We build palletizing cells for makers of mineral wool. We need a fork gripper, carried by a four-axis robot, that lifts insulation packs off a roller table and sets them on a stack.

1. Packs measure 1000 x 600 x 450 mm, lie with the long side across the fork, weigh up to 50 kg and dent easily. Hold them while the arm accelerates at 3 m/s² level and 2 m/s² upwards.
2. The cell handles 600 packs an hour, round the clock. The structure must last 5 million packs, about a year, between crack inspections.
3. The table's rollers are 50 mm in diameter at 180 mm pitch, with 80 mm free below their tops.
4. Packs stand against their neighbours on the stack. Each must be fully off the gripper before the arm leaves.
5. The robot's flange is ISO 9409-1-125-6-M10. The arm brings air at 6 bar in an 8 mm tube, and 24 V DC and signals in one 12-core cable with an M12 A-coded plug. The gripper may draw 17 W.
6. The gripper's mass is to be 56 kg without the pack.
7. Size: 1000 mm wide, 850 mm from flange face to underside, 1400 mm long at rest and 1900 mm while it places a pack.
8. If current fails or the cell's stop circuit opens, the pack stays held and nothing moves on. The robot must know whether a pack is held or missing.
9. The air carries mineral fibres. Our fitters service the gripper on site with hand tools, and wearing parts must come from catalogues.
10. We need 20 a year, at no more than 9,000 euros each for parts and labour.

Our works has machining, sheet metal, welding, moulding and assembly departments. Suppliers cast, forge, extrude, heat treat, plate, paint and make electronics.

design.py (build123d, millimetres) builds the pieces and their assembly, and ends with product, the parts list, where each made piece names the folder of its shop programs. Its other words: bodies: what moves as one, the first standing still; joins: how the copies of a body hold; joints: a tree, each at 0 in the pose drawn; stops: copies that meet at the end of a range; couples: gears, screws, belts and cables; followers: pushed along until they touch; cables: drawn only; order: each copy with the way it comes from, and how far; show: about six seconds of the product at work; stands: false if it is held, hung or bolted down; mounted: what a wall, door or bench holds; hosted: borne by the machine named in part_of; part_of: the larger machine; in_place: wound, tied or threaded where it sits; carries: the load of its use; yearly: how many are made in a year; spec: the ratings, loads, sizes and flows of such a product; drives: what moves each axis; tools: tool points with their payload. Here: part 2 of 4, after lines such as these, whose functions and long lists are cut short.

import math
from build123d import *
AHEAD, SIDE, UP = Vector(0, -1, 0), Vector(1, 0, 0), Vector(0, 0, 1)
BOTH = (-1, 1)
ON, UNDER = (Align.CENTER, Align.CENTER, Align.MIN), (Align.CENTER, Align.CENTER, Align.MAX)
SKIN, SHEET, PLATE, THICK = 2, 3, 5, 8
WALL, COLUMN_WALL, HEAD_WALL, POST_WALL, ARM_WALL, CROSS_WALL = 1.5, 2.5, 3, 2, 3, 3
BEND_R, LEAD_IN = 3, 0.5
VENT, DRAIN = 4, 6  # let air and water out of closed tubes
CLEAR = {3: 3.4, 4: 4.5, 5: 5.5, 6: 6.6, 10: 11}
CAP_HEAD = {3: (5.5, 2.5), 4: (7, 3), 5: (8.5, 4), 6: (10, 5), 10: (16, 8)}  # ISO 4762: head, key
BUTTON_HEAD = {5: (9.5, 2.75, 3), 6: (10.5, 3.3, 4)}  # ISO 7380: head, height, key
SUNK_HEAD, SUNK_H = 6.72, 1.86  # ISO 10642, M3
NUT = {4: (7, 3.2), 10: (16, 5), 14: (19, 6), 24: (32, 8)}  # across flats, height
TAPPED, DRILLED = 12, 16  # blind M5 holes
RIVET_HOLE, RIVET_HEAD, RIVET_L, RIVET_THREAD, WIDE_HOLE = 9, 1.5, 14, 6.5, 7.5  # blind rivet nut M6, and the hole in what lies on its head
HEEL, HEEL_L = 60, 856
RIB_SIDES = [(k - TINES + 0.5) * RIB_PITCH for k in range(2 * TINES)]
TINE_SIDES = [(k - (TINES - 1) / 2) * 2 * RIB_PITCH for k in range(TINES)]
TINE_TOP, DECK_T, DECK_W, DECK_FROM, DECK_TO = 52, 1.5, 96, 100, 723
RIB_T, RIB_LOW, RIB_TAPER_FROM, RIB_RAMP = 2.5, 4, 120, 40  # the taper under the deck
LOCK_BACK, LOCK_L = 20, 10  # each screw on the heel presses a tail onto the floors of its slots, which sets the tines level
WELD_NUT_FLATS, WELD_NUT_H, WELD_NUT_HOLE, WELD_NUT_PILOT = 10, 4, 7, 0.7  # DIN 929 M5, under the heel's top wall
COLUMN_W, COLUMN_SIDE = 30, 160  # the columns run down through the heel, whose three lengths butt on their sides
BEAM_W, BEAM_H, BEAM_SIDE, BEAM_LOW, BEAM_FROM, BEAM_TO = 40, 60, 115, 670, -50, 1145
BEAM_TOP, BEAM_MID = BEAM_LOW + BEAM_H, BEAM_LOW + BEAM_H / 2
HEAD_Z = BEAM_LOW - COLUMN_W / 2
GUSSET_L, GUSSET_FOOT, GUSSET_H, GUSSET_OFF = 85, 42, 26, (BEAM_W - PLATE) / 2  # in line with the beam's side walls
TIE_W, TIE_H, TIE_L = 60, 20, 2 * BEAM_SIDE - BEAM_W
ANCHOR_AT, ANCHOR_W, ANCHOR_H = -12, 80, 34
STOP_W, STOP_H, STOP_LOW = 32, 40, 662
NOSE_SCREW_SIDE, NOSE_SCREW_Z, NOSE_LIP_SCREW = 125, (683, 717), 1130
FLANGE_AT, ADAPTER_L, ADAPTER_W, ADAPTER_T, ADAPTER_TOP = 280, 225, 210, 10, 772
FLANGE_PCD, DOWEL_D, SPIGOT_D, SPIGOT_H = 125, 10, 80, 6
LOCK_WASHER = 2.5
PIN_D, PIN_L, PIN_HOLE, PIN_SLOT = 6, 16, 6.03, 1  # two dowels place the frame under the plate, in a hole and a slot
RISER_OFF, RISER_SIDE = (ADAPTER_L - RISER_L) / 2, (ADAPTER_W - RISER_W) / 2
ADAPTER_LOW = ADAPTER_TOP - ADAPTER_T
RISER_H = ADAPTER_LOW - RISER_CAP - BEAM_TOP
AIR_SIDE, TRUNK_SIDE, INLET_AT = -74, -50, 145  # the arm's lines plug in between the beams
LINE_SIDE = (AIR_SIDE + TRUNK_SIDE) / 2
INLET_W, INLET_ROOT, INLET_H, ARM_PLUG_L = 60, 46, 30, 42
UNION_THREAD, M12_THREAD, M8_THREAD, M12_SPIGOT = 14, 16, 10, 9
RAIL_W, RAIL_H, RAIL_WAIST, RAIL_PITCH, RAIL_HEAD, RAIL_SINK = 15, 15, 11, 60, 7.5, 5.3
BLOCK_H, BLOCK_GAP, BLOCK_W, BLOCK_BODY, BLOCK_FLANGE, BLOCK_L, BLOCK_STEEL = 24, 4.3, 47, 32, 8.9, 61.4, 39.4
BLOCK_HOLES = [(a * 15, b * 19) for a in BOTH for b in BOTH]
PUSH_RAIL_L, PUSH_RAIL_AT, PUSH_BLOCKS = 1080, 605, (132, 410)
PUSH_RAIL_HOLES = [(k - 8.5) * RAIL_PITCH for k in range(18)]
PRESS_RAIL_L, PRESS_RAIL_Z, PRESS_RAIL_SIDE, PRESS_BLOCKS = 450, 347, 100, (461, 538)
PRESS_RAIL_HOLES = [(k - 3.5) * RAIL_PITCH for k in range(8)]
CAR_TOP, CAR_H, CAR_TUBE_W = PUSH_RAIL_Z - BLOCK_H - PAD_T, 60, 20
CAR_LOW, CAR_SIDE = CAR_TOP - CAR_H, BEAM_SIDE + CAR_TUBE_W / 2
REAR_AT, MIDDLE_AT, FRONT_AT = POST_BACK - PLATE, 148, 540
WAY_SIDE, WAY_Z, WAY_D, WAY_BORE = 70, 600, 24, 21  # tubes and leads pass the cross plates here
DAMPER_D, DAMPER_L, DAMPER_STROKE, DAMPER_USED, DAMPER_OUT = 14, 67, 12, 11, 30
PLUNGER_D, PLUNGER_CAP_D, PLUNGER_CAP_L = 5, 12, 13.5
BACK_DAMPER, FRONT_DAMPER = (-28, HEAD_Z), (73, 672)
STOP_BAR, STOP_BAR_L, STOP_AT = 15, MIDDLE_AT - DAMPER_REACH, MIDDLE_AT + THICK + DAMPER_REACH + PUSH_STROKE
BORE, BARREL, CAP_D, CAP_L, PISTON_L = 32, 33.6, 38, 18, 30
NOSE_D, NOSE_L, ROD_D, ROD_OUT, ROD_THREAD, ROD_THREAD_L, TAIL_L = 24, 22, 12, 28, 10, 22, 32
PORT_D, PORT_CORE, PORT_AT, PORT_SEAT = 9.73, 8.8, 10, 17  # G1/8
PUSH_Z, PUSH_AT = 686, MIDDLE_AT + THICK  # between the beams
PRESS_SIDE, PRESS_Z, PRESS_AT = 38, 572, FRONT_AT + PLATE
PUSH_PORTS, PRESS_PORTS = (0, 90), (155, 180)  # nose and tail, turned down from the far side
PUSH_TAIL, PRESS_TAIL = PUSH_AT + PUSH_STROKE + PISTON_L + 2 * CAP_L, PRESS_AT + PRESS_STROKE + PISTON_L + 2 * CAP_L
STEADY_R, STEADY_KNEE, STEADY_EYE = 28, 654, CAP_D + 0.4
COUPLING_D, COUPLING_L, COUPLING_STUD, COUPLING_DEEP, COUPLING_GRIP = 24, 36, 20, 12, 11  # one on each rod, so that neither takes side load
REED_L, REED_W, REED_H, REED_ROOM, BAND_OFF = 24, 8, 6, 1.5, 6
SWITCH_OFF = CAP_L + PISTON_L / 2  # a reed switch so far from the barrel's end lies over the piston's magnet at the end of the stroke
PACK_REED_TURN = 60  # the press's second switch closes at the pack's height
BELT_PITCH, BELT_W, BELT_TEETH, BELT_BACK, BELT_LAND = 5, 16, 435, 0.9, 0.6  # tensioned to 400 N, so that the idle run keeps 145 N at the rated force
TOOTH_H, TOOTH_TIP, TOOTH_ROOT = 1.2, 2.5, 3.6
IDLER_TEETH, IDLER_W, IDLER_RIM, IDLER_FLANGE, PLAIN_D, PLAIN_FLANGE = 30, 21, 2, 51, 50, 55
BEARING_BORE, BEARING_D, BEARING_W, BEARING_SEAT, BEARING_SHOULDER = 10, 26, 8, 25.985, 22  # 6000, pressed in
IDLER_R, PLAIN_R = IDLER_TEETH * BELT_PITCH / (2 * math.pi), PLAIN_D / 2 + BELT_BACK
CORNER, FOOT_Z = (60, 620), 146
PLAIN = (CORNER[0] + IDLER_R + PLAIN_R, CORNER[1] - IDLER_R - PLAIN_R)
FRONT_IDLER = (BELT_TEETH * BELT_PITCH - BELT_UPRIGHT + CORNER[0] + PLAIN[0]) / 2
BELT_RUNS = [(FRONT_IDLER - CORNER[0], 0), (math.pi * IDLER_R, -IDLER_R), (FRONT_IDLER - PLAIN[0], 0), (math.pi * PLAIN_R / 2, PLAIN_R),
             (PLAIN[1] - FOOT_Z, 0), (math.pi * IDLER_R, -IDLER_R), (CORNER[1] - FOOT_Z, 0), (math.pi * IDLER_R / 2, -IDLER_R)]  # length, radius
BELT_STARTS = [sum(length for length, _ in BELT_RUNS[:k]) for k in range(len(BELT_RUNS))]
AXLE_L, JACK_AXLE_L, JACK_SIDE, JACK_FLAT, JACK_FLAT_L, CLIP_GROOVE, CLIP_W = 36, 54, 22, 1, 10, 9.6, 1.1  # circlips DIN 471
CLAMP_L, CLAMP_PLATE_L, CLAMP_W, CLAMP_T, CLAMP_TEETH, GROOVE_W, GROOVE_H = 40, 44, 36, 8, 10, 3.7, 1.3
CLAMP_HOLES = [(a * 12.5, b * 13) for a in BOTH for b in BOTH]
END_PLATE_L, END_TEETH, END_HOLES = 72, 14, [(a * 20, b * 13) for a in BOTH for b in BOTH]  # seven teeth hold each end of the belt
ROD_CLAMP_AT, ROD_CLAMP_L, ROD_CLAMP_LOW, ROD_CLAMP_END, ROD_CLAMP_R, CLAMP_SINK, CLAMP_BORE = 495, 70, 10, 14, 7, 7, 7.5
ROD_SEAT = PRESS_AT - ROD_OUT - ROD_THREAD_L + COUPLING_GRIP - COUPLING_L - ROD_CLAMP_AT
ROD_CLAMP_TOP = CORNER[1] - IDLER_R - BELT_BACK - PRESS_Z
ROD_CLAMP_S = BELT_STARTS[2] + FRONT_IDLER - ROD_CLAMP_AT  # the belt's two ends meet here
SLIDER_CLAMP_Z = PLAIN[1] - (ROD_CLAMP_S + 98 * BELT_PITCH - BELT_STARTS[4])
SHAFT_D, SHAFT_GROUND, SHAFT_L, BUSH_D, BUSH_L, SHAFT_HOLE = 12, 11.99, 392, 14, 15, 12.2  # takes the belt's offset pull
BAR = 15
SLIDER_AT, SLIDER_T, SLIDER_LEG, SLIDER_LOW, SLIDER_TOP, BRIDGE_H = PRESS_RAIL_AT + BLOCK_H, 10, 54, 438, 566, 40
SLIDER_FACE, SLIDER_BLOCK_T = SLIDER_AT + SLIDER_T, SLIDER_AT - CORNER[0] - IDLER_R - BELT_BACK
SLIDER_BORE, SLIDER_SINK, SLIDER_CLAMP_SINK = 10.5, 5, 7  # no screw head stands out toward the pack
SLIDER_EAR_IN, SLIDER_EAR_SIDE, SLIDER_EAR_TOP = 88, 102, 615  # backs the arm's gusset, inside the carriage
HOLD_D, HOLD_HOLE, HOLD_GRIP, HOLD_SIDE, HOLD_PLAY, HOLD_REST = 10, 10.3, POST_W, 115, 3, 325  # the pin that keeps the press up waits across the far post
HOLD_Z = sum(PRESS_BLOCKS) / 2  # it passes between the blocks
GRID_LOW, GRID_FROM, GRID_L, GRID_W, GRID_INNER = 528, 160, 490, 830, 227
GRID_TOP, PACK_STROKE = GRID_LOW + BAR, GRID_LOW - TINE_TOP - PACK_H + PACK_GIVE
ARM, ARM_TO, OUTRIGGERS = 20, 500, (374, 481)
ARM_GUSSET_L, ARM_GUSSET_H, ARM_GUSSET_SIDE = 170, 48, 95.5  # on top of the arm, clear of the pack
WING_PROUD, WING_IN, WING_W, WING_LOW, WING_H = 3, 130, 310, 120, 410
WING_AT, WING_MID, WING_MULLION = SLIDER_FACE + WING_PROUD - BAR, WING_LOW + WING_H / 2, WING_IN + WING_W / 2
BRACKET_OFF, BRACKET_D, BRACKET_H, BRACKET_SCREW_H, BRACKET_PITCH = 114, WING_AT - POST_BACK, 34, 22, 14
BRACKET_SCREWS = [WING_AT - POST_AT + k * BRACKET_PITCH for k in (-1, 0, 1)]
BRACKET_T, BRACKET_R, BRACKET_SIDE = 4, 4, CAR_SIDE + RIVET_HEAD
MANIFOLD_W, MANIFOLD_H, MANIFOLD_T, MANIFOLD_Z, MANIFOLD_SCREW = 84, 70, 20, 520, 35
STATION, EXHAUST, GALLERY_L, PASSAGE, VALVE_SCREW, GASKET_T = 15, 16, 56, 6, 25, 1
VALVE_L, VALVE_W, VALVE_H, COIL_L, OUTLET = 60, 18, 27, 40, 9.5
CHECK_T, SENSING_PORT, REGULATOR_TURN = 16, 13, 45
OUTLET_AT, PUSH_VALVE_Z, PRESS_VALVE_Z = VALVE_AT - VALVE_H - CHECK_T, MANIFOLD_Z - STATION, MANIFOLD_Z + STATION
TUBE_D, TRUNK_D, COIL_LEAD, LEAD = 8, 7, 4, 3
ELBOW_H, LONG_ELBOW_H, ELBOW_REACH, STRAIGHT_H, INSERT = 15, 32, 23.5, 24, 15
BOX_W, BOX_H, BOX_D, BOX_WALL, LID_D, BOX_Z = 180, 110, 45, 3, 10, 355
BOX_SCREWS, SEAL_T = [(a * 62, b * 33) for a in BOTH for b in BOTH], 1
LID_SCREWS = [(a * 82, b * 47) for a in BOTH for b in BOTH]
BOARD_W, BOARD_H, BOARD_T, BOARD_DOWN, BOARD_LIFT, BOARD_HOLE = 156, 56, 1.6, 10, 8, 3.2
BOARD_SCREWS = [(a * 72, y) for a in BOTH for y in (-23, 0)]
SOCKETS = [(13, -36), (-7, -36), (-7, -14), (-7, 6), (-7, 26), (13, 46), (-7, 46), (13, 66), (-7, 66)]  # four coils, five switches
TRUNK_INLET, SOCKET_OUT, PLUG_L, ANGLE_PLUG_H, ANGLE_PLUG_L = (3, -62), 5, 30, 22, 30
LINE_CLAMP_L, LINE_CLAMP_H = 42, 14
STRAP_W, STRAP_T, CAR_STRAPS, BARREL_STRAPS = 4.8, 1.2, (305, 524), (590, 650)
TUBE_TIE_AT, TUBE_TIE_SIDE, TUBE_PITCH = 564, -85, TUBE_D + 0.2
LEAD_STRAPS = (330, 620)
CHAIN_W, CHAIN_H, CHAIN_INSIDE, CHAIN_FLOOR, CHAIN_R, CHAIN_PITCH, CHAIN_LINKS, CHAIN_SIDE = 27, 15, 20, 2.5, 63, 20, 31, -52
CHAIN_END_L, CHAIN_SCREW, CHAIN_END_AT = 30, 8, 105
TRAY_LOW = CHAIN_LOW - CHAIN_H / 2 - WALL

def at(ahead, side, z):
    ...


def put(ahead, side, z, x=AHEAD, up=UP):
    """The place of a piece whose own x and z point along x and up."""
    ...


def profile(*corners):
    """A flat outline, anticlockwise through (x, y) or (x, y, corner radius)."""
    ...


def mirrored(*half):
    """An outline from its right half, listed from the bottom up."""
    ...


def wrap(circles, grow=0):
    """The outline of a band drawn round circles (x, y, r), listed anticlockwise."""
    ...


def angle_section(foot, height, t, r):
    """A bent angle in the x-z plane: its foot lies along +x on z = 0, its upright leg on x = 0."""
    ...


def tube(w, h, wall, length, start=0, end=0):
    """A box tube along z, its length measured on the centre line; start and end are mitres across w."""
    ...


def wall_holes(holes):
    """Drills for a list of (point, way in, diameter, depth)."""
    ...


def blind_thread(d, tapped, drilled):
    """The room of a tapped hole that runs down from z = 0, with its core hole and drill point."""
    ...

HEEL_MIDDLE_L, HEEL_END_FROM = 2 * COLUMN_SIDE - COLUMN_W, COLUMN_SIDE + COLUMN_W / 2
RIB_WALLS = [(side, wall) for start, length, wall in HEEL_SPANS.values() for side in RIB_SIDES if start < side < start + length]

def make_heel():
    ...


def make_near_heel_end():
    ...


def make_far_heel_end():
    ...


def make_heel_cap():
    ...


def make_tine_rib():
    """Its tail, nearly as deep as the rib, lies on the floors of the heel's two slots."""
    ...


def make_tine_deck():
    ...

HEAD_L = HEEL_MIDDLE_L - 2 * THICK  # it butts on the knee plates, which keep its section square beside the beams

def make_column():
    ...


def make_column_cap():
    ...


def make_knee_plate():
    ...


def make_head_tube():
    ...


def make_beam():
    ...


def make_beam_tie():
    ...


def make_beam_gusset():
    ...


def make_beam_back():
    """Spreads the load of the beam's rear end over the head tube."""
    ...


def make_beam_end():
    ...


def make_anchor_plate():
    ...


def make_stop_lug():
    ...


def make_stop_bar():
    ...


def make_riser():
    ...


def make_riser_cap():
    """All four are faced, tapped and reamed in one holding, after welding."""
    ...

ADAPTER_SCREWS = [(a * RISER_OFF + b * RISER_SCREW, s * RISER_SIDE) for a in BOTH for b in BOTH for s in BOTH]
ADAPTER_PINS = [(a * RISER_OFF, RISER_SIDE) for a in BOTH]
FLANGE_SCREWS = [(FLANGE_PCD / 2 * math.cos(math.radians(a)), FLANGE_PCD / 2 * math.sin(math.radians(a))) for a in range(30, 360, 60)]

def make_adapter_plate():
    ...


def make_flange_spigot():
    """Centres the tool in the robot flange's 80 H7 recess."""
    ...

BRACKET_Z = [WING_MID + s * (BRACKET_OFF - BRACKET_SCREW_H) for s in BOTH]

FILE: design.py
def idler_blank(d, flange):
    with BuildPart() as idler:
        Cylinder(d / 2, IDLER_W)
        with Locations(*[(0, 0, s * (IDLER_W - IDLER_RIM) / 2) for s in BOTH]):
            Cylinder(flange / 2, IDLER_RIM)
        Hole(BEARING_SHOULDER / 2)
        with Locations(*[(0, 0, s * (IDLER_W - BEARING_W) / 2) for s in BOTH]):
            Cylinder(BEARING_SEAT / 2, BEARING_W, mode=Mode.SUBTRACT)
        seats = idler.edges().filter_by(GeomType.CIRCLE).group_by(SortBy.RADIUS)[1].group_by(Axis.Z)
        chamfer(seats[0] + seats[-1], LEAD_IN)
    return idler.part


def make_plain_idler():
    return idler_blank(PLAIN_D, PLAIN_FLANGE)


def make_toothed_idler():
    r = IDLER_R - BELT_LAND
    with BuildPart() as idler:
        add(idler_blank(2 * r, IDLER_FLANGE))
        with BuildSketch():
            with PolarLocations(r, IDLER_TEETH):
                Polygon((0.2, -TOOTH_ROOT / 2 - 0.2), (0.2, TOOTH_ROOT / 2 + 0.2), (-GROOVE_H, TOOTH_TIP / 2), (-GROOVE_H, -TOOTH_TIP / 2), align=None)
        extrude(amount=IDLER_W / 2 - IDLER_RIM, both=True, mode=Mode.SUBTRACT)
    return idler.part


def belt_point(s, inward=0.0):
    """The point s along the belt from the top of the corner idler, so far to the toothed side; measured from that idler's centre."""
    s, x, y, heading = s % (BELT_TEETH * BELT_PITCH), 0.0, IDLER_R, 0.0
    for length, radius in BELT_RUNS:
        step = min(s, length)
        if radius:
            turned = heading + step / radius
            x, y, heading = x + radius * (math.sin(turned) - math.sin(heading)), y - radius * (math.cos(turned) - math.cos(heading)), turned
        else:
            x, y = x + step * math.cos(heading), y + step * math.sin(heading)
        s -= step
    return x + inward * math.sin(heading), y - inward * math.cos(heading)


def make_belt():
    tooth = [(-TOOTH_ROOT / 2, 0), (-TOOTH_TIP / 2, TOOTH_H), (TOOTH_TIP / 2, TOOTH_H), (TOOTH_ROOT / 2, 0)]
    teeth = [belt_point(ROD_CLAMP_S + (k + 0.5) * BELT_PITCH + along, BELT_LAND + deep) for k in range(BELT_TEETH) for along, deep in tooth]
    with BuildPart() as belt:
        with BuildLine() as back:
            for start, (length, radius) in zip(BELT_STARTS, BELT_RUNS):
                a, b, c = [belt_point(start + part * length, -BELT_BACK) for part in (0, 0.5, 1)]
                ThreePointArc(a, b, c) if radius else Line(a, c)
        extrude(Face(back.wire(), [Wire.make_polygon(teeth)]), amount=BELT_W, dir=(0, 0, 1))
    return belt.part


def toothed_plate(length, teeth, holes):
    """Its ridges bear on the belt between the teeth, at z = 0."""
    with BuildPart() as plate:
        Box(length, CLAMP_W, CLAMP_T, align=UNDER)
        with GridLocations(BELT_PITCH, 1, teeth, 1):
            Box(GROOVE_W, CLAMP_W, GROOVE_H, align=UNDER, mode=Mode.SUBTRACT)
        with Locations(*holes):
            CounterBoreHole(4 / 2, CLEAR[4] / 2, GROOVE_H)
    return plate.part


def make_clamp_plate():
    return toothed_plate(CLAMP_PLATE_L, CLAMP_TEETH, CLAMP_HOLES)


def make_belt_end_plate():
    return toothed_plate(END_PLATE_L, END_TEETH, END_HOLES)


def rod_clamp_outline():
    """Seen from the belt, on the face that it lies on."""
    half, long, end = CLAMP_W / 2, ROD_CLAMP_L / 2, PRESS_SIDE + ROD_CLAMP_END
    return Plane.ZX.offset(ROD_CLAMP_TOP) * profile((-long, -half), (long, -half), (long, half), (ROD_SEAT, half, ROD_CLAMP_R), (ROD_SEAT, end), (-long, end))


def make_rod_clamp():
    """The guide shaft runs along z through the origin, in two bushes far apart; the rod's floating coupling is nutted through the arm."""
    with BuildPart() as clamp:
        extrude(rod_clamp_outline(), amount=-ROD_CLAMP_TOP - ROD_CLAMP_LOW)
        with Locations((CLAMP_W / 2, ROD_CLAMP_LOW, 0)):
            Box(ROD_CLAMP_L, ROD_CLAMP_TOP, ROD_CLAMP_L, align=(Align.MIN, Align.MIN, Align.CENTER), mode=Mode.SUBTRACT)
        with Locations((0, 0, ROD_CLAMP_L / 2), Location((0, 0, -ROD_CLAMP_L / 2), (180, 0, 0))):
            CounterSinkHole(BUSH_D / 2, BUSH_D / 2 + LEAD_IN, counter_sink_angle=90)
        with Locations((PRESS_SIDE, 0, ROD_SEAT)):
            Hole(CLEAR[10] / 2)
        with Locations(*[Plane((side, -ROD_CLAMP_LOW, along), z_dir=(0, -1, 0)) for along, side in END_HOLES]):
            CounterBoreHole(CLEAR[4] / 2, CLAMP_BORE / 2, CLAMP_SINK)
    return clamp.part


def make_slider_block():
    with BuildPart() as block:
        Box(CLAMP_L, CLAMP_W, SLIDER_BLOCK_T, align=UNDER)
        with Locations(*CLAMP_HOLES):
            Hole(CLEAR[4] / 2)
    return block.part


def make_guide_shaft():
    with BuildPart() as shaft:
        Cylinder(SHAFT_GROUND / 2, SHAFT_L, align=UNDER)
        chamfer(shaft.edges().filter_by(GeomType.CIRCLE), 2 * LEAD_IN)
        add(blind_thread(5, TAPPED, DRILLED), mode=Mode.SUBTRACT)
    return shaft.part


# ---------------------------------------------------------------- grid wings

WING_STILE = (BAR, BAR, WALL, WING_H - BAR, -45, 45)
WING_RAIL = (BAR, BAR, WALL, WING_W - BAR, -45, 45)
WING_RAIL_HOLES = [((-BAR / 2, 0, (WING_W - BAR) / 2), (1, 0, 0), VENT, 2 * WALL), ((0, -BAR / 2, 2 * BAR), (0, 1, 0), VENT, 2 * WALL)]
MULLION = (BAR, BAR, WALL, WING_H - 2 * BAR)


def make_wing_stile():
    return tube(*WING_STILE)


def make_wing_rail():
    with BuildPart() as rail:
        add(tube(*WING_RAIL))
        add(wall_holes(WING_RAIL_HOLES), mode=Mode.SUBTRACT)
    return rail.part


def make_wing_mullion():
    return tube(*MULLION)


def bracket_outline():
    start, reach = BRACKET_T + BRACKET_R, WING_MULLION + BAR / 2 - BRACKET_SIDE
    return profile((start, 0), (reach, 0), (reach, 10, 4), (start + 14, BRACKET_D, 10), (start, BRACKET_D))


def make_right_wing_bracket():
    with BuildPart() as bracket:
        extrude(angle_section(BRACKET_T + BRACKET_R + 1, BRACKET_H, BRACKET_T, BRACKET_R), amount=BRACKET_D, dir=(0, 1, 0))
        extrude(bracket_outline(), amount=BRACKET_T)
        with BuildSketch(Plane.YZ):
            with Locations(*[(back, BRACKET_SCREW_H) for back in BRACKET_SCREWS]):
                Circle(WIDE_HOLE / 2)
        extrude(amount=BRACKET_T, mode=Mode.SUBTRACT)
    return bracket.part


def make_left_wing_bracket():
    with BuildPart() as bracket:
        add(mirror(make_right_wing_bracket(), Plane.XZ, mode=Mode.PRIVATE))
    return bracket.part


# ---------------------------------------------------------------- press

PRESS_ARM = (ARM, ARM, ARM_WALL, ARM_TO - SLIDER_FACE)
LONG_BAR = (BAR, BAR, WALL, GRID_W - BAR, -45, 45)
LONG_BAR_HOLES = [((-BAR / 2, 0, (GRID_W - BAR) / 2 + s * GRID_INNER), (1, 0, 0), VENT, 2 * WALL) for s in BOTH] + [((-BAR / 2, 0, (GRID_W - BAR) / 2), (1, 0, 0), VENT, 2 * WALL)]
END_BAR = (BAR, BAR, WALL, GRID_L - BAR, -45, 45)
INNER_BAR = (BAR, BAR, WALL, GRID_L - 2 * BAR)
OUTRIGGER = (BAR, BAR, WALL, GRID_INNER + BAR / 2 - PRESS_RAIL_SIDE - ARM / 2)
ARM_TIE = (BAR, BAR, WALL, 2 * PRESS_RAIL_SIDE - ARM)
ARM_TIE_HOLES = [((0, -BAR / 2, PRESS_RAIL_SIDE - ARM / 2), (0, 1, 0), VENT, 2 * WALL)]
SLIDER_SCREWS = [(s * PRESS_RAIL_SIDE + across, z + along) for s in BOTH for z in PRESS_BLOCKS for along, across in BLOCK_HOLES]
SLIDER_HOLES, SLIDER_CLAMP_HOLES = [(x, z - SLIDER_CLAMP_Z, SLIDER_T) for x, z in SLIDER_SCREWS], [(side, along, SLIDER_T) for along, side in CLAMP_HOLES]


def make_slider_plate():
    """Its back, on z = 0, is faced after welding, so that the four blocks lie in one plane."""
    inner, outer = PRESS_RAIL_SIDE - SLIDER_LEG / 2, PRESS_RAIL_SIDE + SLIDER_LEG / 2
    low, top, ear = SLIDER_LOW - SLIDER_CLAMP_Z, SLIDER_TOP - SLIDER_CLAMP_Z, SLIDER_EAR_TOP - SLIDER_CLAMP_Z
    with BuildPart() as slider:
        with BuildSketch():
            add(mirrored((inner, -BRIDGE_H / 2, 6), (inner, low, 4), (outer, low, 4), (outer, top, 4), (SLIDER_EAR_SIDE, top, 4), (SLIDER_EAR_SIDE, ear, 4),
                         (SLIDER_EAR_IN, ear, 4), (inner, top, 12), (inner, BRIDGE_H / 2, 6)))
            with Locations((HOLD_SIDE, HOLD_Z - SLIDER_CLAMP_Z)):
                SlotCenterToCenter(HOLD_PLAY, CLEAR[10], rotation=90, mode=Mode.SUBTRACT)
        extrude(amount=SLIDER_T)
        with Locations(*SLIDER_HOLES):
            CounterBoreHole(CLEAR[5] / 2, SLIDER_BORE / 2, SLIDER_SINK)
        with Locations(*SLIDER_CLAMP_HOLES):
            CounterBoreHole(CLEAR[4] / 2, CLAMP_BORE / 2, SLIDER_CLAMP_SINK)
    return slider.part


def make_press_arm():
    return tube(*PRESS_ARM)


def make_arm_gusset():
    with BuildPart() as gusset:
        with BuildSketch():
            add(profile((4, 0), (ARM_GUSSET_L, 0), (ARM_GUSSET_L, 3), (5, ARM_GUSSET_H), (0, ARM_GUSSET_H), (0, 4)))
        extrude(amount=PLATE)
    return gusset.part


def make_press_long_bar():
    with BuildPart() as bar:
        add(tube(*LONG_BAR))
        add(wall_holes(LONG_BAR_HOLES), mode=Mode.SUBTRACT)
    return bar.part


def make_press_end_bar():
    return tube(*END_BAR)


def make_press_inner_bar():
    return tube(*INNER_BAR)


def make_outrigger():
    return tube(*OUTRIGGER)


def make_arm_tie():
    with BuildPart() as tie:
        add(tube(*ARM_TIE))
        add(wall_holes(ARM_TIE_HOLES), mode=Mode.SUBTRACT)
    return tie.part


# ---------------------------------------------------------------- manifold and board

PORT_DEEP, VALVE_TAPPED, VALVE_DRILLED = 8, 9, 12
MANIFOLD_PORTS = [(0, 1), (-EXHAUST, -1), (EXHAUST, -1)]  # supply from above, exhausts from below


def make_manifold():
    """The valves sit on z = 0; three galleries run along y."""
    with BuildPart() as block:
        Box(MANIFOLD_W, MANIFOLD_H, MANIFOLD_T, align=UNDER)
        for x, end in MANIFOLD_PORTS:
            with Locations(Plane((x, end * MANIFOLD_H / 2, -MANIFOLD_T / 2), z_dir=(0, end, 0))):
                Hole(PORT_D / 2, PORT_DEEP)
                Hole(PORT_CORE / 2, GALLERY_L)
        with Locations(*[(x, s * STATION) for x, _ in MANIFOLD_PORTS for s in BOTH]):
            Hole(PASSAGE / 2, MANIFOLD_T / 2)
        with Locations(*[(a * VALVE_SCREW, s * STATION) for a in BOTH for s in BOTH]):
            add(blind_thread(3, VALVE_TAPPED, VALVE_DRILLED), mode=Mode.SUBTRACT)
        with Locations(*[(s * MANIFOLD_SCREW, 0) for s in BOTH]):
            Hole(CLEAR[5] / 2)
    return block.part


def make_valve_gasket():
    with BuildPart() as gasket:
        with BuildSketch():
            RectangleRounded(VALVE_L, VALVE_W, 2)
            with GridLocations(EXHAUST, 1, 3, 1):
                Circle(PASSAGE / 2 + 0.5, mode=Mode.SUBTRACT)
            with GridLocations(2 * VALVE_SCREW, 1, 2, 1):
                Circle(CLEAR[3] / 2, mode=Mode.SUBTRACT)
        extrude(amount=GASKET_T)
    return gasket.part


def make_signal_board():
    with BuildPart() as board:
        with BuildSketch():
            Rectangle(BOARD_W, BOARD_H)
            with Locations(*BOARD_SCREWS):
                Circle(BOARD_HOLE / 2, mode=Mode.SUBTRACT)
        extrude(amount=BOARD_T)
    return board.part


# ---------------------------------------------------------------- bought parts

def cap_screw(d, length):
    head, key = CAP_HEAD[d]
    with BuildPart() as screw:
        Cylinder(head / 2, d, align=ON)
        chamfer(screw.edges().group_by(Axis.Z)[-1], head / 20)
        Cylinder(d / 2, length, align=UNDER)
        chamfer(screw.edges().group_by(Axis.Z)[0], min(0.12 * d, 0.6))
        with BuildSketch(Plane.XY.offset(d)):
            RegularPolygon(key / 2, 6, major_radius=False)
        extrude(amount=-0.55 * d, mode=Mode.SUBTRACT)
    return screw.part


def button_screw(d, length):
    head, height, key = BUTTON_HEAD[d]
    crown, rim = 0.36 * d, 0.15 * height
    with BuildPart() as screw:
        with BuildSketch(Plane.XZ):
            with BuildLine():
                Polyline((crown, height), (0, height), (0, -length), (d / 2 - 0.6, -length), (d / 2, 0.6 - length), (d / 2, 0), (head / 2, 0), (head / 2, rim))
                ThreePointArc((head / 2, rim), (0.38 * head, 2 * height / 3), (crown, height))
            make_face()
        revolve(axis=Axis.Z)
        with BuildSketch(Plane.XY.offset(height)):
            RegularPolygon(key / 2, 6, major_radius=False)
        extrude(amount=-0.35 * d, mode=Mode.SUBTRACT)
    return screw.part


def sunk_screw(length):
    """ISO 10642, M3; the top of its head lies on z = 0."""
    with BuildPart() as screw:
        Cone(3 / 2, SUNK_HEAD / 2, SUNK_H, align=UNDER)
        Cylinder(3 / 2, length, align=UNDER)
        chamfer(screw.edges().group_by(Axis.Z)[0], 0.3)
        with BuildSketch():
            RegularPolygon(1, 6, major_radius=False)
        extrude(amount=-1.3, mode=Mode.SUBTRACT)
    return screw.part


def hexagon(flats, height):
    with BuildPart() as prism:
        with BuildSketch():
            RegularPolygon(flats / 2, 6, major_radius=False)
        extrude(amount=height)
    return prism.part


def jack_screw(length):
    """ISO 4017, M4, threaded up to its head."""
    with BuildPart() as screw:
        add(hexagon(7, 2.8))
        Cylinder(4 / 2, length, align=UNDER)
        chamfer(screw.edges().group_by(Axis.Z)[0], 0.48)
    return screw.part


def nut(d):
    with BuildPart() as piece:
        add(hexagon(*NUT[d]))
        Hole(d / 2)
    return piece.part


def make_weld_nut():
    """Its pilot stands down from z = 0 into the wall's hole."""
    with BuildPart() as piece:
        add(hexagon(WELD_NUT_FLATS, WELD_NUT_H))
        Cylinder(WELD_NUT_HOLE / 2 - 0.05, WELD_NUT_PILOT, align=UNDER)
        Hole(5 / 2)
    return piece.part


def ring(bore, d, height):
    with BuildPart() as piece:
        Cylinder(d / 2, height, align=ON)
        Hole(bore / 2)
    return piece.part


def make_press_pin():
    """A ball lock pin; its collar seats on z = 0, and its balls catch behind the wall."""
    with BuildPart() as pin:
        Cylinder(HOLD_D / 2, HOLD_GRIP + 6, align=UNDER)
        chamfer(pin.edges().group_by(Axis.Z)[0], 1)
        Cylinder(HOLD_D, 8, align=ON)
        Cylinder(HOLD_D / 2, 16, align=ON)  # its button
        with Locations(*[(s * 3.6, 0, -HOLD_GRIP - 1.3) for s in BOTH]):
            Sphere(2)
    return pin.part


def dowel(d, length):
    with BuildPart() as pin:
        Cylinder(d / 2, length, align=ON)
        chamfer(pin.edges().filter_by(GeomType.CIRCLE), d / 10)
    return pin.part


def make_rivet_nut():
    with BuildPart() as piece:
        Cylinder(13 / 2, RIVET_HEAD, align=ON)
        Cylinder(RIVET_HOLE / 2, RIVET_L, align=UNDER)
        chamfer(piece.edges().group_by(Axis.Z)[0], 0.4)
        Hole(6 / 2)
        with Locations((0, 0, RIVET_THREAD - RIVET_L)):
            Cylinder(7.2 / 2, RIVET_L, align=ON, mode=Mode.SUBTRACT)
    return piece.part


def rail_bar(length, play):
    w, n, h = RAIL_W / 2 + play, RAIL_WAIST / 2 + play, RAIL_H
    with BuildPart() as bar:
        with BuildSketch(Plane.YZ):
            add(mirrored((w, -play), (w, h * 0.45), (n, h * 0.58), (n, h * 0.68), (w, h * 0.8), (w, h * 0.95 + play), (w - h * 0.05, h + play)))
        extrude(amount=length / 2, both=True)
    return bar.part


def rail(length, holes):
    with BuildPart() as piece:
        add(rail_bar(length, 0))
        with Locations(*[(x, 0, RAIL_H) for x in holes]):
            CounterBoreHole(CLEAR[4] / 2, RAIL_HEAD / 2, RAIL_SINK)
    return piece.part


def make_rail_block():
    with BuildPart() as block:
        with Locations((0, 0, BLOCK_H)):
            Box(BLOCK_STEEL, BLOCK_BODY, BLOCK_H - BLOCK_GAP, align=UNDER)
            Box(BLOCK_STEEL, BLOCK_W, BLOCK_FLANGE, align=UNDER)
        chamfer(block.edges().filter_by(Axis.X).group_by(Axis.Z)[-1], 0.5)
        with Locations((0, 0, BLOCK_GAP)):
            Box(BLOCK_L, BLOCK_BODY - 1, BLOCK_H - BLOCK_GAP - 1, align=ON)  # end caps with double scrapers
        add(rail_bar(BLOCK_L, 0.15), mode=Mode.SUBTRACT)
        with Locations(*[(x, y, BLOCK_H) for x, y in BLOCK_HOLES]):
            Hole(5 / 2, BLOCK_FLANGE)
    return block.part


def cylinder_body(stroke, ports):
    """The shoulder behind the nose lies on z = 0, and the rod points to +z."""
    end = -stroke - PISTON_L - 2 * CAP_L
    with BuildPart() as body:
        with Locations((0, 0, -CAP_L / 2), (0, 0, end + CAP_L / 2)):
            Cylinder(CAP_D / 2, CAP_L)
        chamfer(body.edges().filter_by(GeomType.CIRCLE), 1)
        Cylinder(BARREL / 2, -end, align=UNDER)
        Cylinder(NOSE_D / 2, NOSE_L, align=ON)
        with Locations((0, 0, end)):
            Cylinder(NOSE_D / 2, TAIL_L, align=UNDER)
        chamfer(body.edges().group_by(Axis.Z)[0] + body.edges().group_by(Axis.Z)[-1], 1.2)
        with Locations(*[(0, s * 13, end - TAIL_L) for s in BOTH]):
            Box(NOSE_D, 10, TAIL_L - 16, align=ON, mode=Mode.SUBTRACT)  # flats of the tail's eye
        with Locations(Plane.XZ * Pos(0, end - TAIL_L + 9)):
            Cylinder(5, NOSE_D, mode=Mode.SUBTRACT)
        with Locations((0, 0, end / 2)):
            Cylinder(BORE / 2, stroke + PISTON_L + 0.2, mode=Mode.SUBTRACT)
        Cylinder(ROD_D / 2 + 0.05, 2 * NOSE_L + 2, mode=Mode.SUBTRACT)
        for z, inward, turn in ((-PORT_AT, -1, ports[0]), (end + PORT_AT, 1, ports[1])):
            with Locations(Pos(0, 0, z) * Rot(0, 0, turn)):
                with Locations(Plane.YZ.offset(PORT_SEAT)):
                    Cylinder(8.5, 5, align=ON, mode=Mode.SUBTRACT)
                    Cylinder(PORT_D / 2, 8, align=UNDER, mode=Mode.SUBTRACT)
                with Locations((10, 0, inward * PORT_AT / 2)):
                    Cylinder(2, PORT_AT, mode=Mode.SUBTRACT)
    return body.part


def cylinder_rod(stroke):
    low = -stroke - PISTON_L - CAP_L
    with BuildPart() as rod:
        with Locations((0, 0, low)):
            Cylinder(BORE / 2 - 0.05, PISTON_L, align=ON)
            Cylinder(ROD_D / 2, ROD_OUT - low, align=ON)
        with Locations(*[(s * 10, 0, ROD_OUT) for s in BOTH]):
            Box(10, ROD_D, 5.5, align=UNDER, mode=Mode.SUBTRACT)
        with Locations((0, 0, ROD_OUT)):
            Cylinder(ROD_THREAD / 2, ROD_THREAD_L, align=ON)
        chamfer(rod.edges().group_by(Axis.Z)[-1], 0.75)
    return rod.part


def make_floating_coupling():
    with BuildPart() as coupling:
        add(hexagon(17, COUPLING_L))
        with Locations((0, 0, COUPLING_L / 2 - 2)):
            Cylinder(COUPLING_D / 2, COUPLING_L / 2)
        Cylinder(ROD_THREAD / 2, COUPLING_STUD, align=UNDER)
        chamfer(coupling.edges().group_by(Axis.Z)[0], 0.75)
        with Locations((0, 0, COUPLING_L)):
            Hole(ROD_THREAD / 2, COUPLING_DEEP)
    return coupling.part


def make_damper():
    """Its threaded body ends on z = 0, and the plunger points to +z."""
    with BuildPart() as body:
        Cylinder(DAMPER_D / 2, DAMPER_L, align=UNDER)
        chamfer(body.edges().filter_by(GeomType.CIRCLE), 1)
        Hole(PLUNGER_D / 2 + 0.05, DAMPER_STROKE)
        with Locations((0, 0, -DAMPER_STROKE)):
            Cylinder(PLUNGER_D - 0.95, DAMPER_STROKE + PLUNGER_D + 0.1, align=UNDER, mode=Mode.SUBTRACT)
    return body.part


def make_plunger():
    """Fully out."""
    with BuildPart() as plunger:
        Cylinder(PLUNGER_D / 2, 2 * DAMPER_STROKE)
        with Locations((0, 0, -DAMPER_STROKE)):
            Cylinder(PLUNGER_D - 1, PLUNGER_D, align=UNDER)
        with Locations((0, 0, DAMPER_STROKE)):
            Cylinder(PLUNGER_CAP_D / 2, PLUNGER_CAP_L, align=ON)
        fillet(plunger.edges().group_by(Axis.Z)[-1], 1.5)
    return plunger.part


def make_steady_grommet():
    """Split, and open where the reed switch passes."""
    with BuildPart() as grommet:
        Cylinder(STEADY_EYE / 2, PLATE, align=ON)
        with Locations((0, 0, -0.5), (0, 0, PLATE + 0.5)):
            Cylinder(STEADY_EYE / 2 + 2, 1)
        Hole(BARREL / 2 - 0.3)
        Box(STEADY_EYE, REED_W + 2 * REED_ROOM, 3 * PLATE, align=(Align.MIN, Align.CENTER, Align.CENTER), mode=Mode.SUBTRACT)
    return grommet.part


def make_circlip():
    with BuildPart() as clip:
        with BuildSketch():
            with Locations((0, 0.35)):
                Circle(CLIP_GROOVE / 2 + 1.45)
            with Locations((0, -5.2)):
                RectangleRounded(8.4, 4, 1)
            Circle(CLIP_GROOVE / 2, mode=Mode.SUBTRACT)
            Rectangle(2.4, 10, align=(Align.CENTER, Align.MAX), mode=Mode.SUBTRACT)
            with Locations((-2.7, -5.8), (2.7, -5.8)):
                Circle(0.75, mode=Mode.SUBTRACT)
        extrude(amount=1)
    return clip.part


def port_stud():
    """The G1/8 stud and hexagon of a fitting, seated on z = 0."""
    with BuildPart() as stud:
        add(hexagon(13, 5))
        Cylinder(PORT_D / 2, 6, align=UNDER)
        chamfer(stud.edges().group_by(Axis.Z)[0], 0.5)
    return stud.part


def elbow(height, throttle=False):
    """A push-in elbow that takes its tube from +x."""
    with BuildPart() as fitting:
        add(port_stud())
        Cylinder(6.2, height, align=ON)
        with Locations((0, 0, height)):
            Cylinder(7.5, 15)
            if throttle:
                Cylinder(3, 14, align=ON)
                with Locations((0, 0, 13)):
                    Cylinder(5, 4, align=ON)
        with Locations(Plane.YZ * Pos(0, height)):
            Cylinder(7, ELBOW_REACH - 2.5, align=ON)
            Cylinder(6, ELBOW_REACH, align=ON)
            Cylinder(2.8, ELBOW_REACH, align=ON, mode=Mode.SUBTRACT)
            with Locations((0, 0, ELBOW_REACH)):
                Hole(TUBE_D / 2 + 0.1, INSERT)
        with Locations((0, 0, height + 3)):
            Cylinder(3, height + 10, align=UNDER, mode=Mode.SUBTRACT)
    return fitting.part


def make_sensing_throttle():
    """A throttle elbow with a port toward +y, on the cylinder's side of the needle."""
    with BuildPart() as fitting:
        add(elbow(ELBOW_H, throttle=True))
        with Locations(Plane.ZX * Pos(ELBOW_H, 0, SENSING_PORT)):
            Cylinder(6.8, SENSING_PORT / 2 + 2, align=UNDER)
            Hole(PORT_D / 2, 7)
            Hole(2, SENSING_PORT)
    return fitting.part


def make_straight_fitting():
    with BuildPart() as fitting:
        add(port_stud())
        Cylinder(6.4, STRAIGHT_H, align=ON)
        Hole(2.8)
        with Locations((0, 0, STRAIGHT_H)):
            Hole(TUBE_D / 2 + 0.1, INSERT)
    return fitting.part


def make_regulator():
    with BuildPart() as regulator:
        add(port_stud())
        with Locations((0, 0, 5)):
            Cylinder(6.2, LONG_ELBOW_H, align=ON)
        with Locations((0, 0, LONG_ELBOW_H)):
            Cylinder(10, 18)
            Cylinder(8, 26, align=ON)  # its knob
        with Locations(Plane.YZ * Pos(0, LONG_ELBOW_H)):
            Cylinder(7, ELBOW_REACH, align=ON)
            Cylinder(2.8, ELBOW_REACH, align=ON, mode=Mode.SUBTRACT)
            with Locations((0, 0, ELBOW_REACH)):
                Hole(TUBE_D / 2 + 0.1, INSERT)
        with Locations((0, 0, LONG_ELBOW_H + 3)):
            Cylinder(3, LONG_ELBOW_H + 10, align=UNDER, mode=Mode.SUBTRACT)
    return regulator.part


def make_pressure_switch():
    with BuildPart() as switch:
        add(port_stud())
        with Locations((0, 0, 5)):
            Cylinder(7.5, 24, align=ON)
        chamfer(switch.edges().group_by(Axis.Z)[-1], 2)
    return switch.part


def make_silencer():
    with BuildPart() as silencer:
        add(port_stud())
        with Locations((0, 0, 5)):
            Cone(5.5, 4, 16, align=ON)
        with Locations((0, 0, 17)):
            Hole(2.8, 24)
    return silencer.part


def make_valve():
    """A spool valve with a coil at each end; its face on z = 0 lies on the manifold's gasket."""
    with BuildPart() as valve:
        Box(VALVE_L, VALVE_W, VALVE_H, align=ON)
        with Locations((0, 0, VALVE_H / 2)):
            Box(VALVE_L + 2 * COIL_L, VALVE_W - 1, VALVE_H - 3)
        chamfer(valve.edges().filter_by(Axis.X), 0.8)
        with Locations(*[(s * OUTLET, 0, VALVE_H) for s in BOTH]):
            Hole(PORT_D / 2, 8)
        with Locations(*[(s * VALVE_SCREW, 0, VALVE_H) for s in BOTH]):
            Hole(CLEAR[3] / 2)
        with Locations(*[(s * (VALVE_L / 2 + 6), 0, VALVE_H - 2) for s in BOTH]):
            Cylinder(2.5, 2, align=ON)  # hand overrides
        with GridLocations(EXHAUST, 1, 3, 1):
            Cylinder(PASSAGE / 2, 8, align=ON, mode=Mode.SUBTRACT)
    return valve.part


def make_check_plate():
    """Lies on a valve's outlets and shuts both lines unless one is fed; its button joins the two and vents them together."""
    with BuildPart() as plate:
        Box(VALVE_L, VALVE_W, CHECK_T, align=ON)
        chamfer(plate.edges().filter_by(Axis.X), 0.8)
        with Locations(Plane.ZX * Pos(CHECK_T / 2, 0, VALVE_W / 2)):
            Cylinder(4, 6, align=ON)
        with Locations(*[(s * OUTLET, 0, CHECK_T) for s in BOTH]):
            Hole(PORT_D / 2, PORT_DEEP)
            Hole(PASSAGE / 2)
        with Locations(*[(s * VALVE_SCREW, 0, CHECK_T) for s in BOTH]):
            Hole(CLEAR[3] / 2)
    return plate.part


def make_reed_switch():
    """It lies on the barrel, toward +x."""
    with BuildPart() as switch:
        with Locations((BARREL / 2 + REED_H / 2 - 0.25, 0, 0)):
            Box(REED_H + 0.5, REED_W, REED_L)
        fillet(switch.edges().filter_by(Axis.Z).group_by(Axis.X)[-1], 2)
        Hole(BARREL / 2)
    return switch.part


def make_switch_band():
    corner = BARREL / 2 + REED_H - 2
    return strap([(0, 0, BARREL / 2), (corner, 2 - REED_W / 2, 2), (corner, REED_W / 2 - 2, 2)], (0, -BARREL / 2 - 3))


def make_air_union():
    """A bulkhead union; its hexagon seats on z = 0 and its thread points to -z."""
    with BuildPart() as union:
        add(hexagon(17, 4))
        Cylinder(7, 16, align=ON)
        Cylinder(UNION_THREAD / 2, 18, align=UNDER)
        Hole(TUBE_D / 2 + 0.1)
    return union.part


def panel_nut(d, flats):
    with BuildPart() as piece:
        add(hexagon(flats, 3))
        Hole(d / 2)
    return piece.part


def panel_body(thread, flats):
    """A panel connector, fitted from the front: its hexagon seats on z = 0, on its own O-ring."""
    with BuildPart() as body:
        add(hexagon(flats, SOCKET_OUT))
        Cylinder(thread / 2, 9, align=UNDER)
    return body.part


def make_lead_socket():
    with BuildPart() as socket:
        add(panel_body(M8_THREAD, 13))
        with Locations((0, 0, SOCKET_OUT)):
            Hole(8 / 2, 8)
    return socket.part


def make_trunk_inlet():
    """M12 with pins, so that the live side is always the shrouded one."""
    with BuildPart() as inlet:
        add(panel_body(M12_THREAD, 19))
        with Locations((0, 0, SOCKET_OUT)):
            Cylinder(12 / 2, M12_SPIGOT, align=ON)
        with Locations((0, 0, SOCKET_OUT + M12_SPIGOT)):
            Hole(8.3 / 2, M12_SPIGOT)
    return inlet.part


def make_lead_plug():
    with BuildPart() as plug:
        Cylinder(8 / 2, 6.5, align=UNDER)
        Cylinder(5, 16, align=ON)
        with Locations((0, 0, 16)):
            Cone(4.6, 3, PLUG_L - 16, align=ON)
    return plug.part


def make_trunk_plug():
    with BuildPart() as plug:
        Cylinder(7.5, ANGLE_PLUG_H + 7.5, align=ON)
        fillet(plug.edges().group_by(Axis.Z)[-1], 3)
        Cylinder(12 / 2, M12_SPIGOT + 1, align=ON, mode=Mode.SUBTRACT)
        with Locations(Plane.YZ * Pos(0, ANGLE_PLUG_H)):
            Cone(7, 5, ANGLE_PLUG_L, align=ON)
    return plug.part


def make_arm_plug():
    with BuildPart() as plug:
        Cylinder(7.5, ARM_PLUG_L / 2, align=ON)
        with Locations((0, 0, ARM_PLUG_L / 2)):
            Cone(7, 5, ARM_PLUG_L / 2, align=ON)
        Cylinder(12 / 2, M12_SPIGOT + 1, align=ON, mode=Mode.SUBTRACT)
    return plug.part

def make_junction_box():
    """Its back lies on z = 0; x runs to the near side, y up."""
    with BuildPart() as box:
        with BuildSketch():
            RectangleRounded(BOX_W, BOX_H, 6)
        extrude(amount=BOX_D)
        with BuildSketch(Plane.XY.offset(BOX_WALL)):
            RectangleRounded(BOX_W - 2 * BOX_WALL, BOX_H - 2 * BOX_WALL, 3)
            with Locations(*LID_SCREWS):
                Circle(6.5, mode=Mode.SUBTRACT)
        extrude(amount=BOX_D, mode=Mode.SUBTRACT)
        with Locations(*[(x, y - BOARD_DOWN, BOX_WALL) for x, y in BOARD_SCREWS]):
            Cylinder(3.5, BOARD_LIFT, align=ON)
            Cylinder(3 / 2, BOARD_LIFT, align=ON, mode=Mode.SUBTRACT)
        with Locations(*[(x, y, BOX_D) for x, y in LID_SCREWS]):
            Hole(4 / 2, 10)
        with Locations(*[(x, y, BOX_WALL) for x, y in BOX_SCREWS]):
            Hole(CLEAR[4] / 2, BOX_WALL)
        for (ahead, side), thread in [(place, M8_THREAD) for place in SOCKETS] + [(TRUNK_INLET, M12_THREAD)]:
            with Locations(Plane((-side, BOX_H / 2, REAR_AT - ahead), z_dir=(0, 1, 0))):
                Hole(thread / 2 + 0.1, BOX_WALL)
    return box.part


def make_box_lid():
    with BuildPart() as lid:
        with BuildSketch():
            RectangleRounded(BOX_W, BOX_H, 6)
        extrude(amount=LID_D)
        fillet(lid.edges().group_by(Axis.Z)[-1], 2)
        with BuildSketch():
            RectangleRounded(BOX_W - 2 * BOX_WALL, BOX_H - 2 * BOX_WALL, 3)
            with Locations(*LID_SCREWS):
                Circle(6.5, mode=Mode.SUBTRACT)
        extrude(amount=LID_D - BOX_WALL, mode=Mode.SUBTRACT)
        with Locations(*[(x, y, LID_D) for x, y in LID_SCREWS]):
            CounterBoreHole(CLEAR[4] / 2, 4, 2)
    return lid.part


def make_line_clamp():
    with BuildPart() as clamp:
        Box(16, LINE_CLAMP_L, LINE_CLAMP_H)
        fillet(clamp.edges().filter_by(Axis.X), 2)
        Hole(CLEAR[6] / 2)
        for side, d in ((AIR_SIDE, TUBE_D), (TRUNK_SIDE, TRUNK_D)):
            with Locations(Plane.YZ * Pos(side - LINE_SIDE, 0)):
                Hole(d / 2)
    return clamp.part


def make_chain_end():
    """The energy chain's end bracket; the lines are tied down in it."""
    with BuildPart() as end:
        Box(CHAIN_END_L, CHAIN_W, CHAIN_H, align=ON)
        fillet(end.edges().filter_by(Axis.Y).group_by(Axis.Z)[-1], 5)
        with Locations((0, 0, CHAIN_FLOOR)):
            Box(CHAIN_END_L, CHAIN_INSIDE, CHAIN_H, align=ON, mode=Mode.SUBTRACT)
        with Locations(*[(s * CHAIN_SCREW, 0, CHAIN_FLOOR) for s in BOTH]):
            CounterSinkHole(CLEAR[3] / 2, SUNK_HEAD / 2, counter_sink_angle=90)
    return end.part


def bushing(plate):
    """A snap bushing, pushed in from above until its barb catches under the plate."""
    with BuildPart() as piece:
        Cylinder(WAY_D / 2, plate, align=ON)
        with Locations((0, 0, plate)):
            Cylinder(WAY_D / 2 + 1.5, 1.5, align=ON)
        Cone(WAY_D / 2 - 0.4, WAY_D / 2 + 0.4, 2.5, align=UNDER)
        Hole(WAY_BORE / 2)
        with Locations((0, 0, plate - 0.5)):
            Box(2 * WAY_D, 2, 2 * plate, align=UNDER, mode=Mode.SUBTRACT)
            Box(2, 2 * WAY_D, 2 * plate, align=UNDER, mode=Mode.SUBTRACT)
    return piece.part


def strap(circles, head):
    with BuildPart() as tie:
        with BuildSketch():
            add(wrap(circles, STRAP_T))
            with Locations(head):
                Rectangle(6, 7)
            add(wrap(circles), mode=Mode.SUBTRACT)
        extrude(amount=STRAP_W / 2, both=True)
    return tie.part


def tube_strap(lanes):
    """A tie round the near side tube and the two air tubes under it."""
    x, y, r = CAR_TUBE_W / 2 - 2 * WALL, CAR_H / 2 - 2 * WALL, 2 * WALL
    tubes = [(side + BEAM_SIDE, z - CAR_LOW - CAR_H / 2, TUBE_D / 2 + 0.1) for side, z in lanes]
    return strap([(x, -y, r), (x, y, r), (-x, y, r), *tubes], (CAR_TUBE_W / 2 + 3, y - 6))


def make_tube_tie():
    return strap([(s * TUBE_PITCH / 2, 0, TUBE_PITCH / 2) for s in BOTH], (0, TUBE_PITCH / 2 + 3))


def on_barrel(angle, d):
    """Where a line of diameter d lies on a cylinder's barrel, so many degrees up from its far side."""
    r = (BARREL + d) / 2 + 0.2
    return r * math.cos(math.radians(angle)), r * math.sin(math.radians(angle))


def barrel_strap(lines):
    """A tie round a barrel and the lines on it; it comes back to the barrel between lines that lie far apart."""
    circles = []
    for (angle, d), (before, _) in zip(lines, [(-180, 0), *lines]):
        circles += [(0, 0, BARREL / 2)] * (angle - before > 90) + [(*on_barrel(angle, d), d / 2 + 0.1)]
    return strap(circles, (0, -BARREL / 2 - 3))


# ---------------------------------------------------------------- places

def across(ahead, side, z):
    """The place of a plate or tube whose x points to the far side, y up and z ahead."""
    return put(ahead, side, z, SIDE, AHEAD)


def along(ahead, side, z, thickness):
    """The place of a plate that stands lengthwise, centred on this side."""
    return put(ahead, side + thickness / 2, z, AHEAD, -SIDE)


def backward(ahead, side, z, x=SIDE):
    return put(ahead, side, z, x, -AHEAD)


def hanging(ahead, side, z):
    return put(ahead, side, z, AHEAD, -UP)


def idler_place(ahead, z, run, side=0):
    """An idler turned so that a groove meets the first belt tooth of its wrap."""
    tooth = ROD_CLAMP_S + (math.ceil((BELT_STARTS[run] - ROD_CLAMP_S) / BELT_PITCH) + 0.5) * BELT_PITCH
    x, y = belt_point(tooth)
    return put(ahead, side, z, AHEAD * (CORNER[0] + x - ahead) + UP * (CORNER[1] + y - z), SIDE)


def port_way(turn):
    """The way out of a cylinder's port, turned down from the far side."""
    return SIDE * math.cos(math.radians(turn)) - UP * math.sin(math.radians(turn))


def port(ahead, side, z, turn):
    """The seat of a fitting on a cylinder; an elbow there takes its tube from behind."""
    return Plane(at(ahead, side, z) + port_way(turn) * PORT_SEAT, x_dir=-AHEAD, z_dir=port_way(turn)).location


IDLERS = [CORNER, PLAIN, (FRONT_IDLER, CORNER[1]), (CORNER[0], FOOT_Z)]
TOOTHED = [(*IDLERS[0], 7), (*IDLERS[2], 1), (*IDLERS[3], 5)]  # with the belt's run that wraps each
BEARINGS = [put(a, s * (IDLER_W / 2 - BEARING_W), z, AHEAD, s * SIDE) for a, z in IDLERS for s in BOTH]
TIES_AT = [FLANGE_AT + a * RISER_OFF for a in BOTH]
RISERS = [(a, s * RISER_SIDE) for a in TIES_AT for s in BOTH]
PADS = [(a, s * BEAM_SIDE) for s in BOTH for a in PUSH_BLOCKS]
GUSSETS = [along(0, s * BEAM_SIDE + o * GUSSET_OFF, BEAM_LOW, PLATE) for s in BOTH for o in BOTH]
GUSSETS += [put(STOP_AT + PLATE, BEAM_SIDE - BEAM_W / 2, BEAM_LOW + 2 * WALL)]  # backs the stop lug
RAIL_SEAT = RAIL_H - RAIL_SINK
RIVET_NUTS = [put(NOSE_LIP_SCREW, s * BEAM_SIDE, BEAM_TOP) for s in BOTH]
WING_SCREWS = [put(WING_AT - back, s * CAR_SIDE, z, AHEAD, s * SIDE) for s in BOTH for back in BRACKET_SCREWS for z in BRACKET_Z]
RIVET_NUTS += [hanging(TIES_AT[0], LINE_SIDE, BEAM_TOP - TIE_H)] + WING_SCREWS
CHAIN_ENDS = [hanging(TIES_AT[1], CHAIN_SIDE, BEAM_TOP - TIE_H), put(CHAIN_END_AT, CHAIN_SIDE, TRAY_LOW + WALL)]
WING_SIDES = [(s, o) for s in BOTH for o in BOTH]  # each wing's inner and outer, or lower and upper, piece
WING_CENTRE, GRID_MID = WING_AT + BAR / 2, GRID_LOW + BAR / 2
COUPLING_AT, PRESS_COUPLING_AT, AXLE_FLAT = ANCHOR_AT + PLATE, ROD_CLAMP_AT + ROD_SEAT, BEARING_BORE / 2 - JACK_FLAT
DAMPERS = [backward(MIDDLE_AT - DAMPER_OUT, *BACK_DAMPER), across(PUSH_AT + DAMPER_OUT, *FRONT_DAMPER)]
BOX_TOP, BOARD_AT, LID_AT = BOX_Z + BOX_H / 2, REAR_AT - BOX_WALL - BOARD_LIFT, REAR_AT - BOX_D
MANIFOLD_AT, MANIFOLD_TOP = REAR_AT - MANIFOLD_T / 2, MANIFOLD_Z + MANIFOLD_H / 2
VALVES_Z = (PUSH_VALVE_Z, PRESS_VALVE_Z)
THROTTLES = [port(PUSH_AT + PORT_AT, 0, PUSH_Z, PUSH_PORTS[0]), port(PUSH_TAIL - PORT_AT, 0, PUSH_Z, PUSH_PORTS[1]), port(PRESS_TAIL - PORT_AT, PRESS_SIDE, PRESS_Z, PRESS_PORTS[1])]
STRAIGHT_FITTING = port(PRESS_AT + PORT_AT, PRESS_SIDE, PRESS_Z, PRESS_PORTS[0])
INLET_ELBOW, VALVE_ELBOW = put(MANIFOLD_AT, 0, MANIFOLD_TOP, -SIDE), backward(OUTLET_AT, OUTLET, PUSH_VALVE_Z)
LONG_ELBOW, REGULATOR = backward(OUTLET_AT, -OUTLET, PUSH_VALVE_Z), backward(OUTLET_AT, OUTLET, PRESS_VALVE_Z, port_way(180 + REGULATOR_TURN))
SENSING_THROTTLE = backward(OUTLET_AT, -OUTLET, PRESS_VALVE_Z, -SIDE)
PRESSURE_SWITCH = put(OUTLET_AT - ELBOW_H, -OUTLET, PRESS_VALVE_Z + SENSING_PORT)
REEDS = [backward(PUSH_AT + SWITCH_OFF, 0, PUSH_Z), across(PUSH_TAIL - SWITCH_OFF, 0, PUSH_Z),
         put(PRESS_TAIL - SWITCH_OFF - PACK_STROKE, PRESS_SIDE, PRESS_Z, port_way(PACK_REED_TURN), AHEAD), across(PRESS_TAIL - SWITCH_OFF, PRESS_SIDE, PRESS_Z)]
BANDS = [place * Pos(0, 0, way * BAND_OFF) * Rot(X=turn) for place, way, turn in zip(REEDS, (1, 1, -1, 1), (180, 0, 0, 0))]  # the locks point down, clear of the beam ties
LEAD_TIES = [across(a, 0, PUSH_Z) for a in LEAD_STRAPS] + [put(BARREL_STRAPS[0], PRESS_SIDE, PRESS_Z, port_way(PACK_REED_TURN), AHEAD)]

if __name__ == "__main__":
    m3x8, m3x50, m4x10, m4x16, m4x35, m4x40 = [cap_screw(*size) for size in ((3, 8), (3, 50), (4, 10), (4, 16), (4, 35), (4, 40))]
    m5x10, m5x12, m5x16, m5x25, m6x20, m6x30, m10x25 = [cap_screw(*size) for size in ((5, 10), (5, 12), (5, 16), (5, 25), (6, 20), (6, 30), (10, 25))]
    button_m5x12, button_m6x20, lock_screw = button_screw(5, 12), button_screw(6, 20), button_screw(5, LOCK_L)
    rib, deck, rivet_nut, rail_block = make_tine_rib(), make_tine_deck(), make_rivet_nut(), make_rail_block()
    beam, push_rail, press_rail, idler = make_beam(), rail(PUSH_RAIL_L, PUSH_RAIL_HOLES), rail(PRESS_RAIL_L, PRESS_RAIL_HOLES), make_toothed_idler()
    circlip, weld_nut, lead_socket, lead_plug = make_circlip(), make_weld_nut(), make_lead_socket(), make_lead_plug()
    assembly = Compound(children=[
        put(-HEEL / 2, -HEEL_MIDDLE_L / 2, HEEL / 2, -AHEAD, SIDE) * make_heel(),  # Heel-1
        put(-HEEL / 2, -HEEL_L / 2, HEEL / 2, -AHEAD, SIDE) * make_near_heel_end(),  # Near heel end-1
        put(-HEEL / 2, HEEL_END_FROM, HEEL / 2, -AHEAD, SIDE) * make_far_heel_end(),  # Far heel end-1
        *[along(-HEEL / 2, s * (HEEL_L + SKIN) / 2, HEEL / 2, SKIN) * make_heel_cap() for s in BOTH],  # Heel cap
        *[put(-HEEL / 2, s * COLUMN_SIDE, SHEET, -s * SIDE) * make_column() for s in BOTH],  # Column
        *[put(-HEEL / 2, s * COLUMN_SIDE, z) * make_column_cap() for z in (0, BEAM_LOW - SHEET) for s in BOTH],  # Column cap
        *[along(-HEEL / 2, s * (HEAD_L + THICK) / 2, BEAM_LOW, THICK) * make_knee_plate() for s in BOTH],  # Knee plate
        put(-HEEL / 2, -HEAD_L / 2, HEAD_Z, UP, SIDE) * make_head_tube(),  # Head tube-1
        *[across(BEAM_FROM, s * BEAM_SIDE, BEAM_MID) * beam for s in BOTH],  # Beam
        *[across(BEAM_FROM - SHEET, s * BEAM_SIDE, BEAM_LOW) * make_beam_back() for s in BOTH],  # Beam back
        *[place * make_beam_gusset() for place in GUSSETS],  # Beam gusset
        *[put(a, -TIE_L / 2, BEAM_TOP - TIE_H / 2, -AHEAD, SIDE) * make_beam_tie() for a in TIES_AT],  # Beam tie
        *[put(BEAM_TO, s * BEAM_SIDE, BEAM_MID, s * SIDE, AHEAD) * make_beam_end() for s in BOTH],  # Beam end
        across(ANCHOR_AT, 0, BEAM_LOW) * make_anchor_plate(),  # Anchor plate-1
        across(STOP_AT, BEAM_SIDE - BEAM_W / 2, STOP_LOW) * make_stop_lug(),  # Stop lug-1
        across(0, *BACK_DAMPER) * make_stop_bar(),  # Stop bar-1
        *[put(a, side, BEAM_TOP) * make_riser() for a, side in RISERS],  # Riser
        *[put(a, side, BEAM_TOP + RISER_H) * make_riser_cap() for a, side in RISERS],  # Riser cap
        *[place * rivet_nut for place in RIVET_NUTS],  # Rivet nut
        *[along(0, side, 0, RIB_T) * rib for side in RIB_SIDES],  # Tine rib
        *[put(DECK_FROM, side, TINE_TOP - DECK_T) * deck for side in TINE_SIDES],  # Tine deck
        *[hanging(-LOCK_BACK, side, HEEL - wall) * weld_nut for side, wall in RIB_WALLS],  # Weld nut
        *[put(-LOCK_BACK, side, TINE_TOP - DECK_T + LOCK_L) * lock_screw for side in RIB_SIDES],  # Tine screw
        put(FLANGE_AT, 0, ADAPTER_LOW) * make_adapter_plate(),  # Adapter plate-1
        put(FLANGE_AT, 0, ADAPTER_TOP) * make_flange_spigot(),  # Flange spigot-1
        put(FLANGE_AT + FLANGE_PCD / 2, 0, ADAPTER_LOW) * dowel(DOWEL_D, 20),  # Flange dowel-1
        *[hanging(FLANGE_AT + x, y, ADAPTER_TOP - 1) * dowel(PIN_D, PIN_L) for x, y in ADAPTER_PINS],  # Riser dowel
        *[hanging(FLANGE_AT + x, y, ADAPTER_LOW) * ring(10.2, 16, LOCK_WASHER) for x, y in FLANGE_SCREWS],  # Lock washer
        *[hanging(FLANGE_AT + x, y, ADAPTER_LOW - LOCK_WASHER) * m10x25 for x, y in FLANGE_SCREWS],  # Flange screw
        *[put(FLANGE_AT + x, y, ADAPTER_TOP) * m6x20 for x, y in ADAPTER_SCREWS],  # Adapter screw
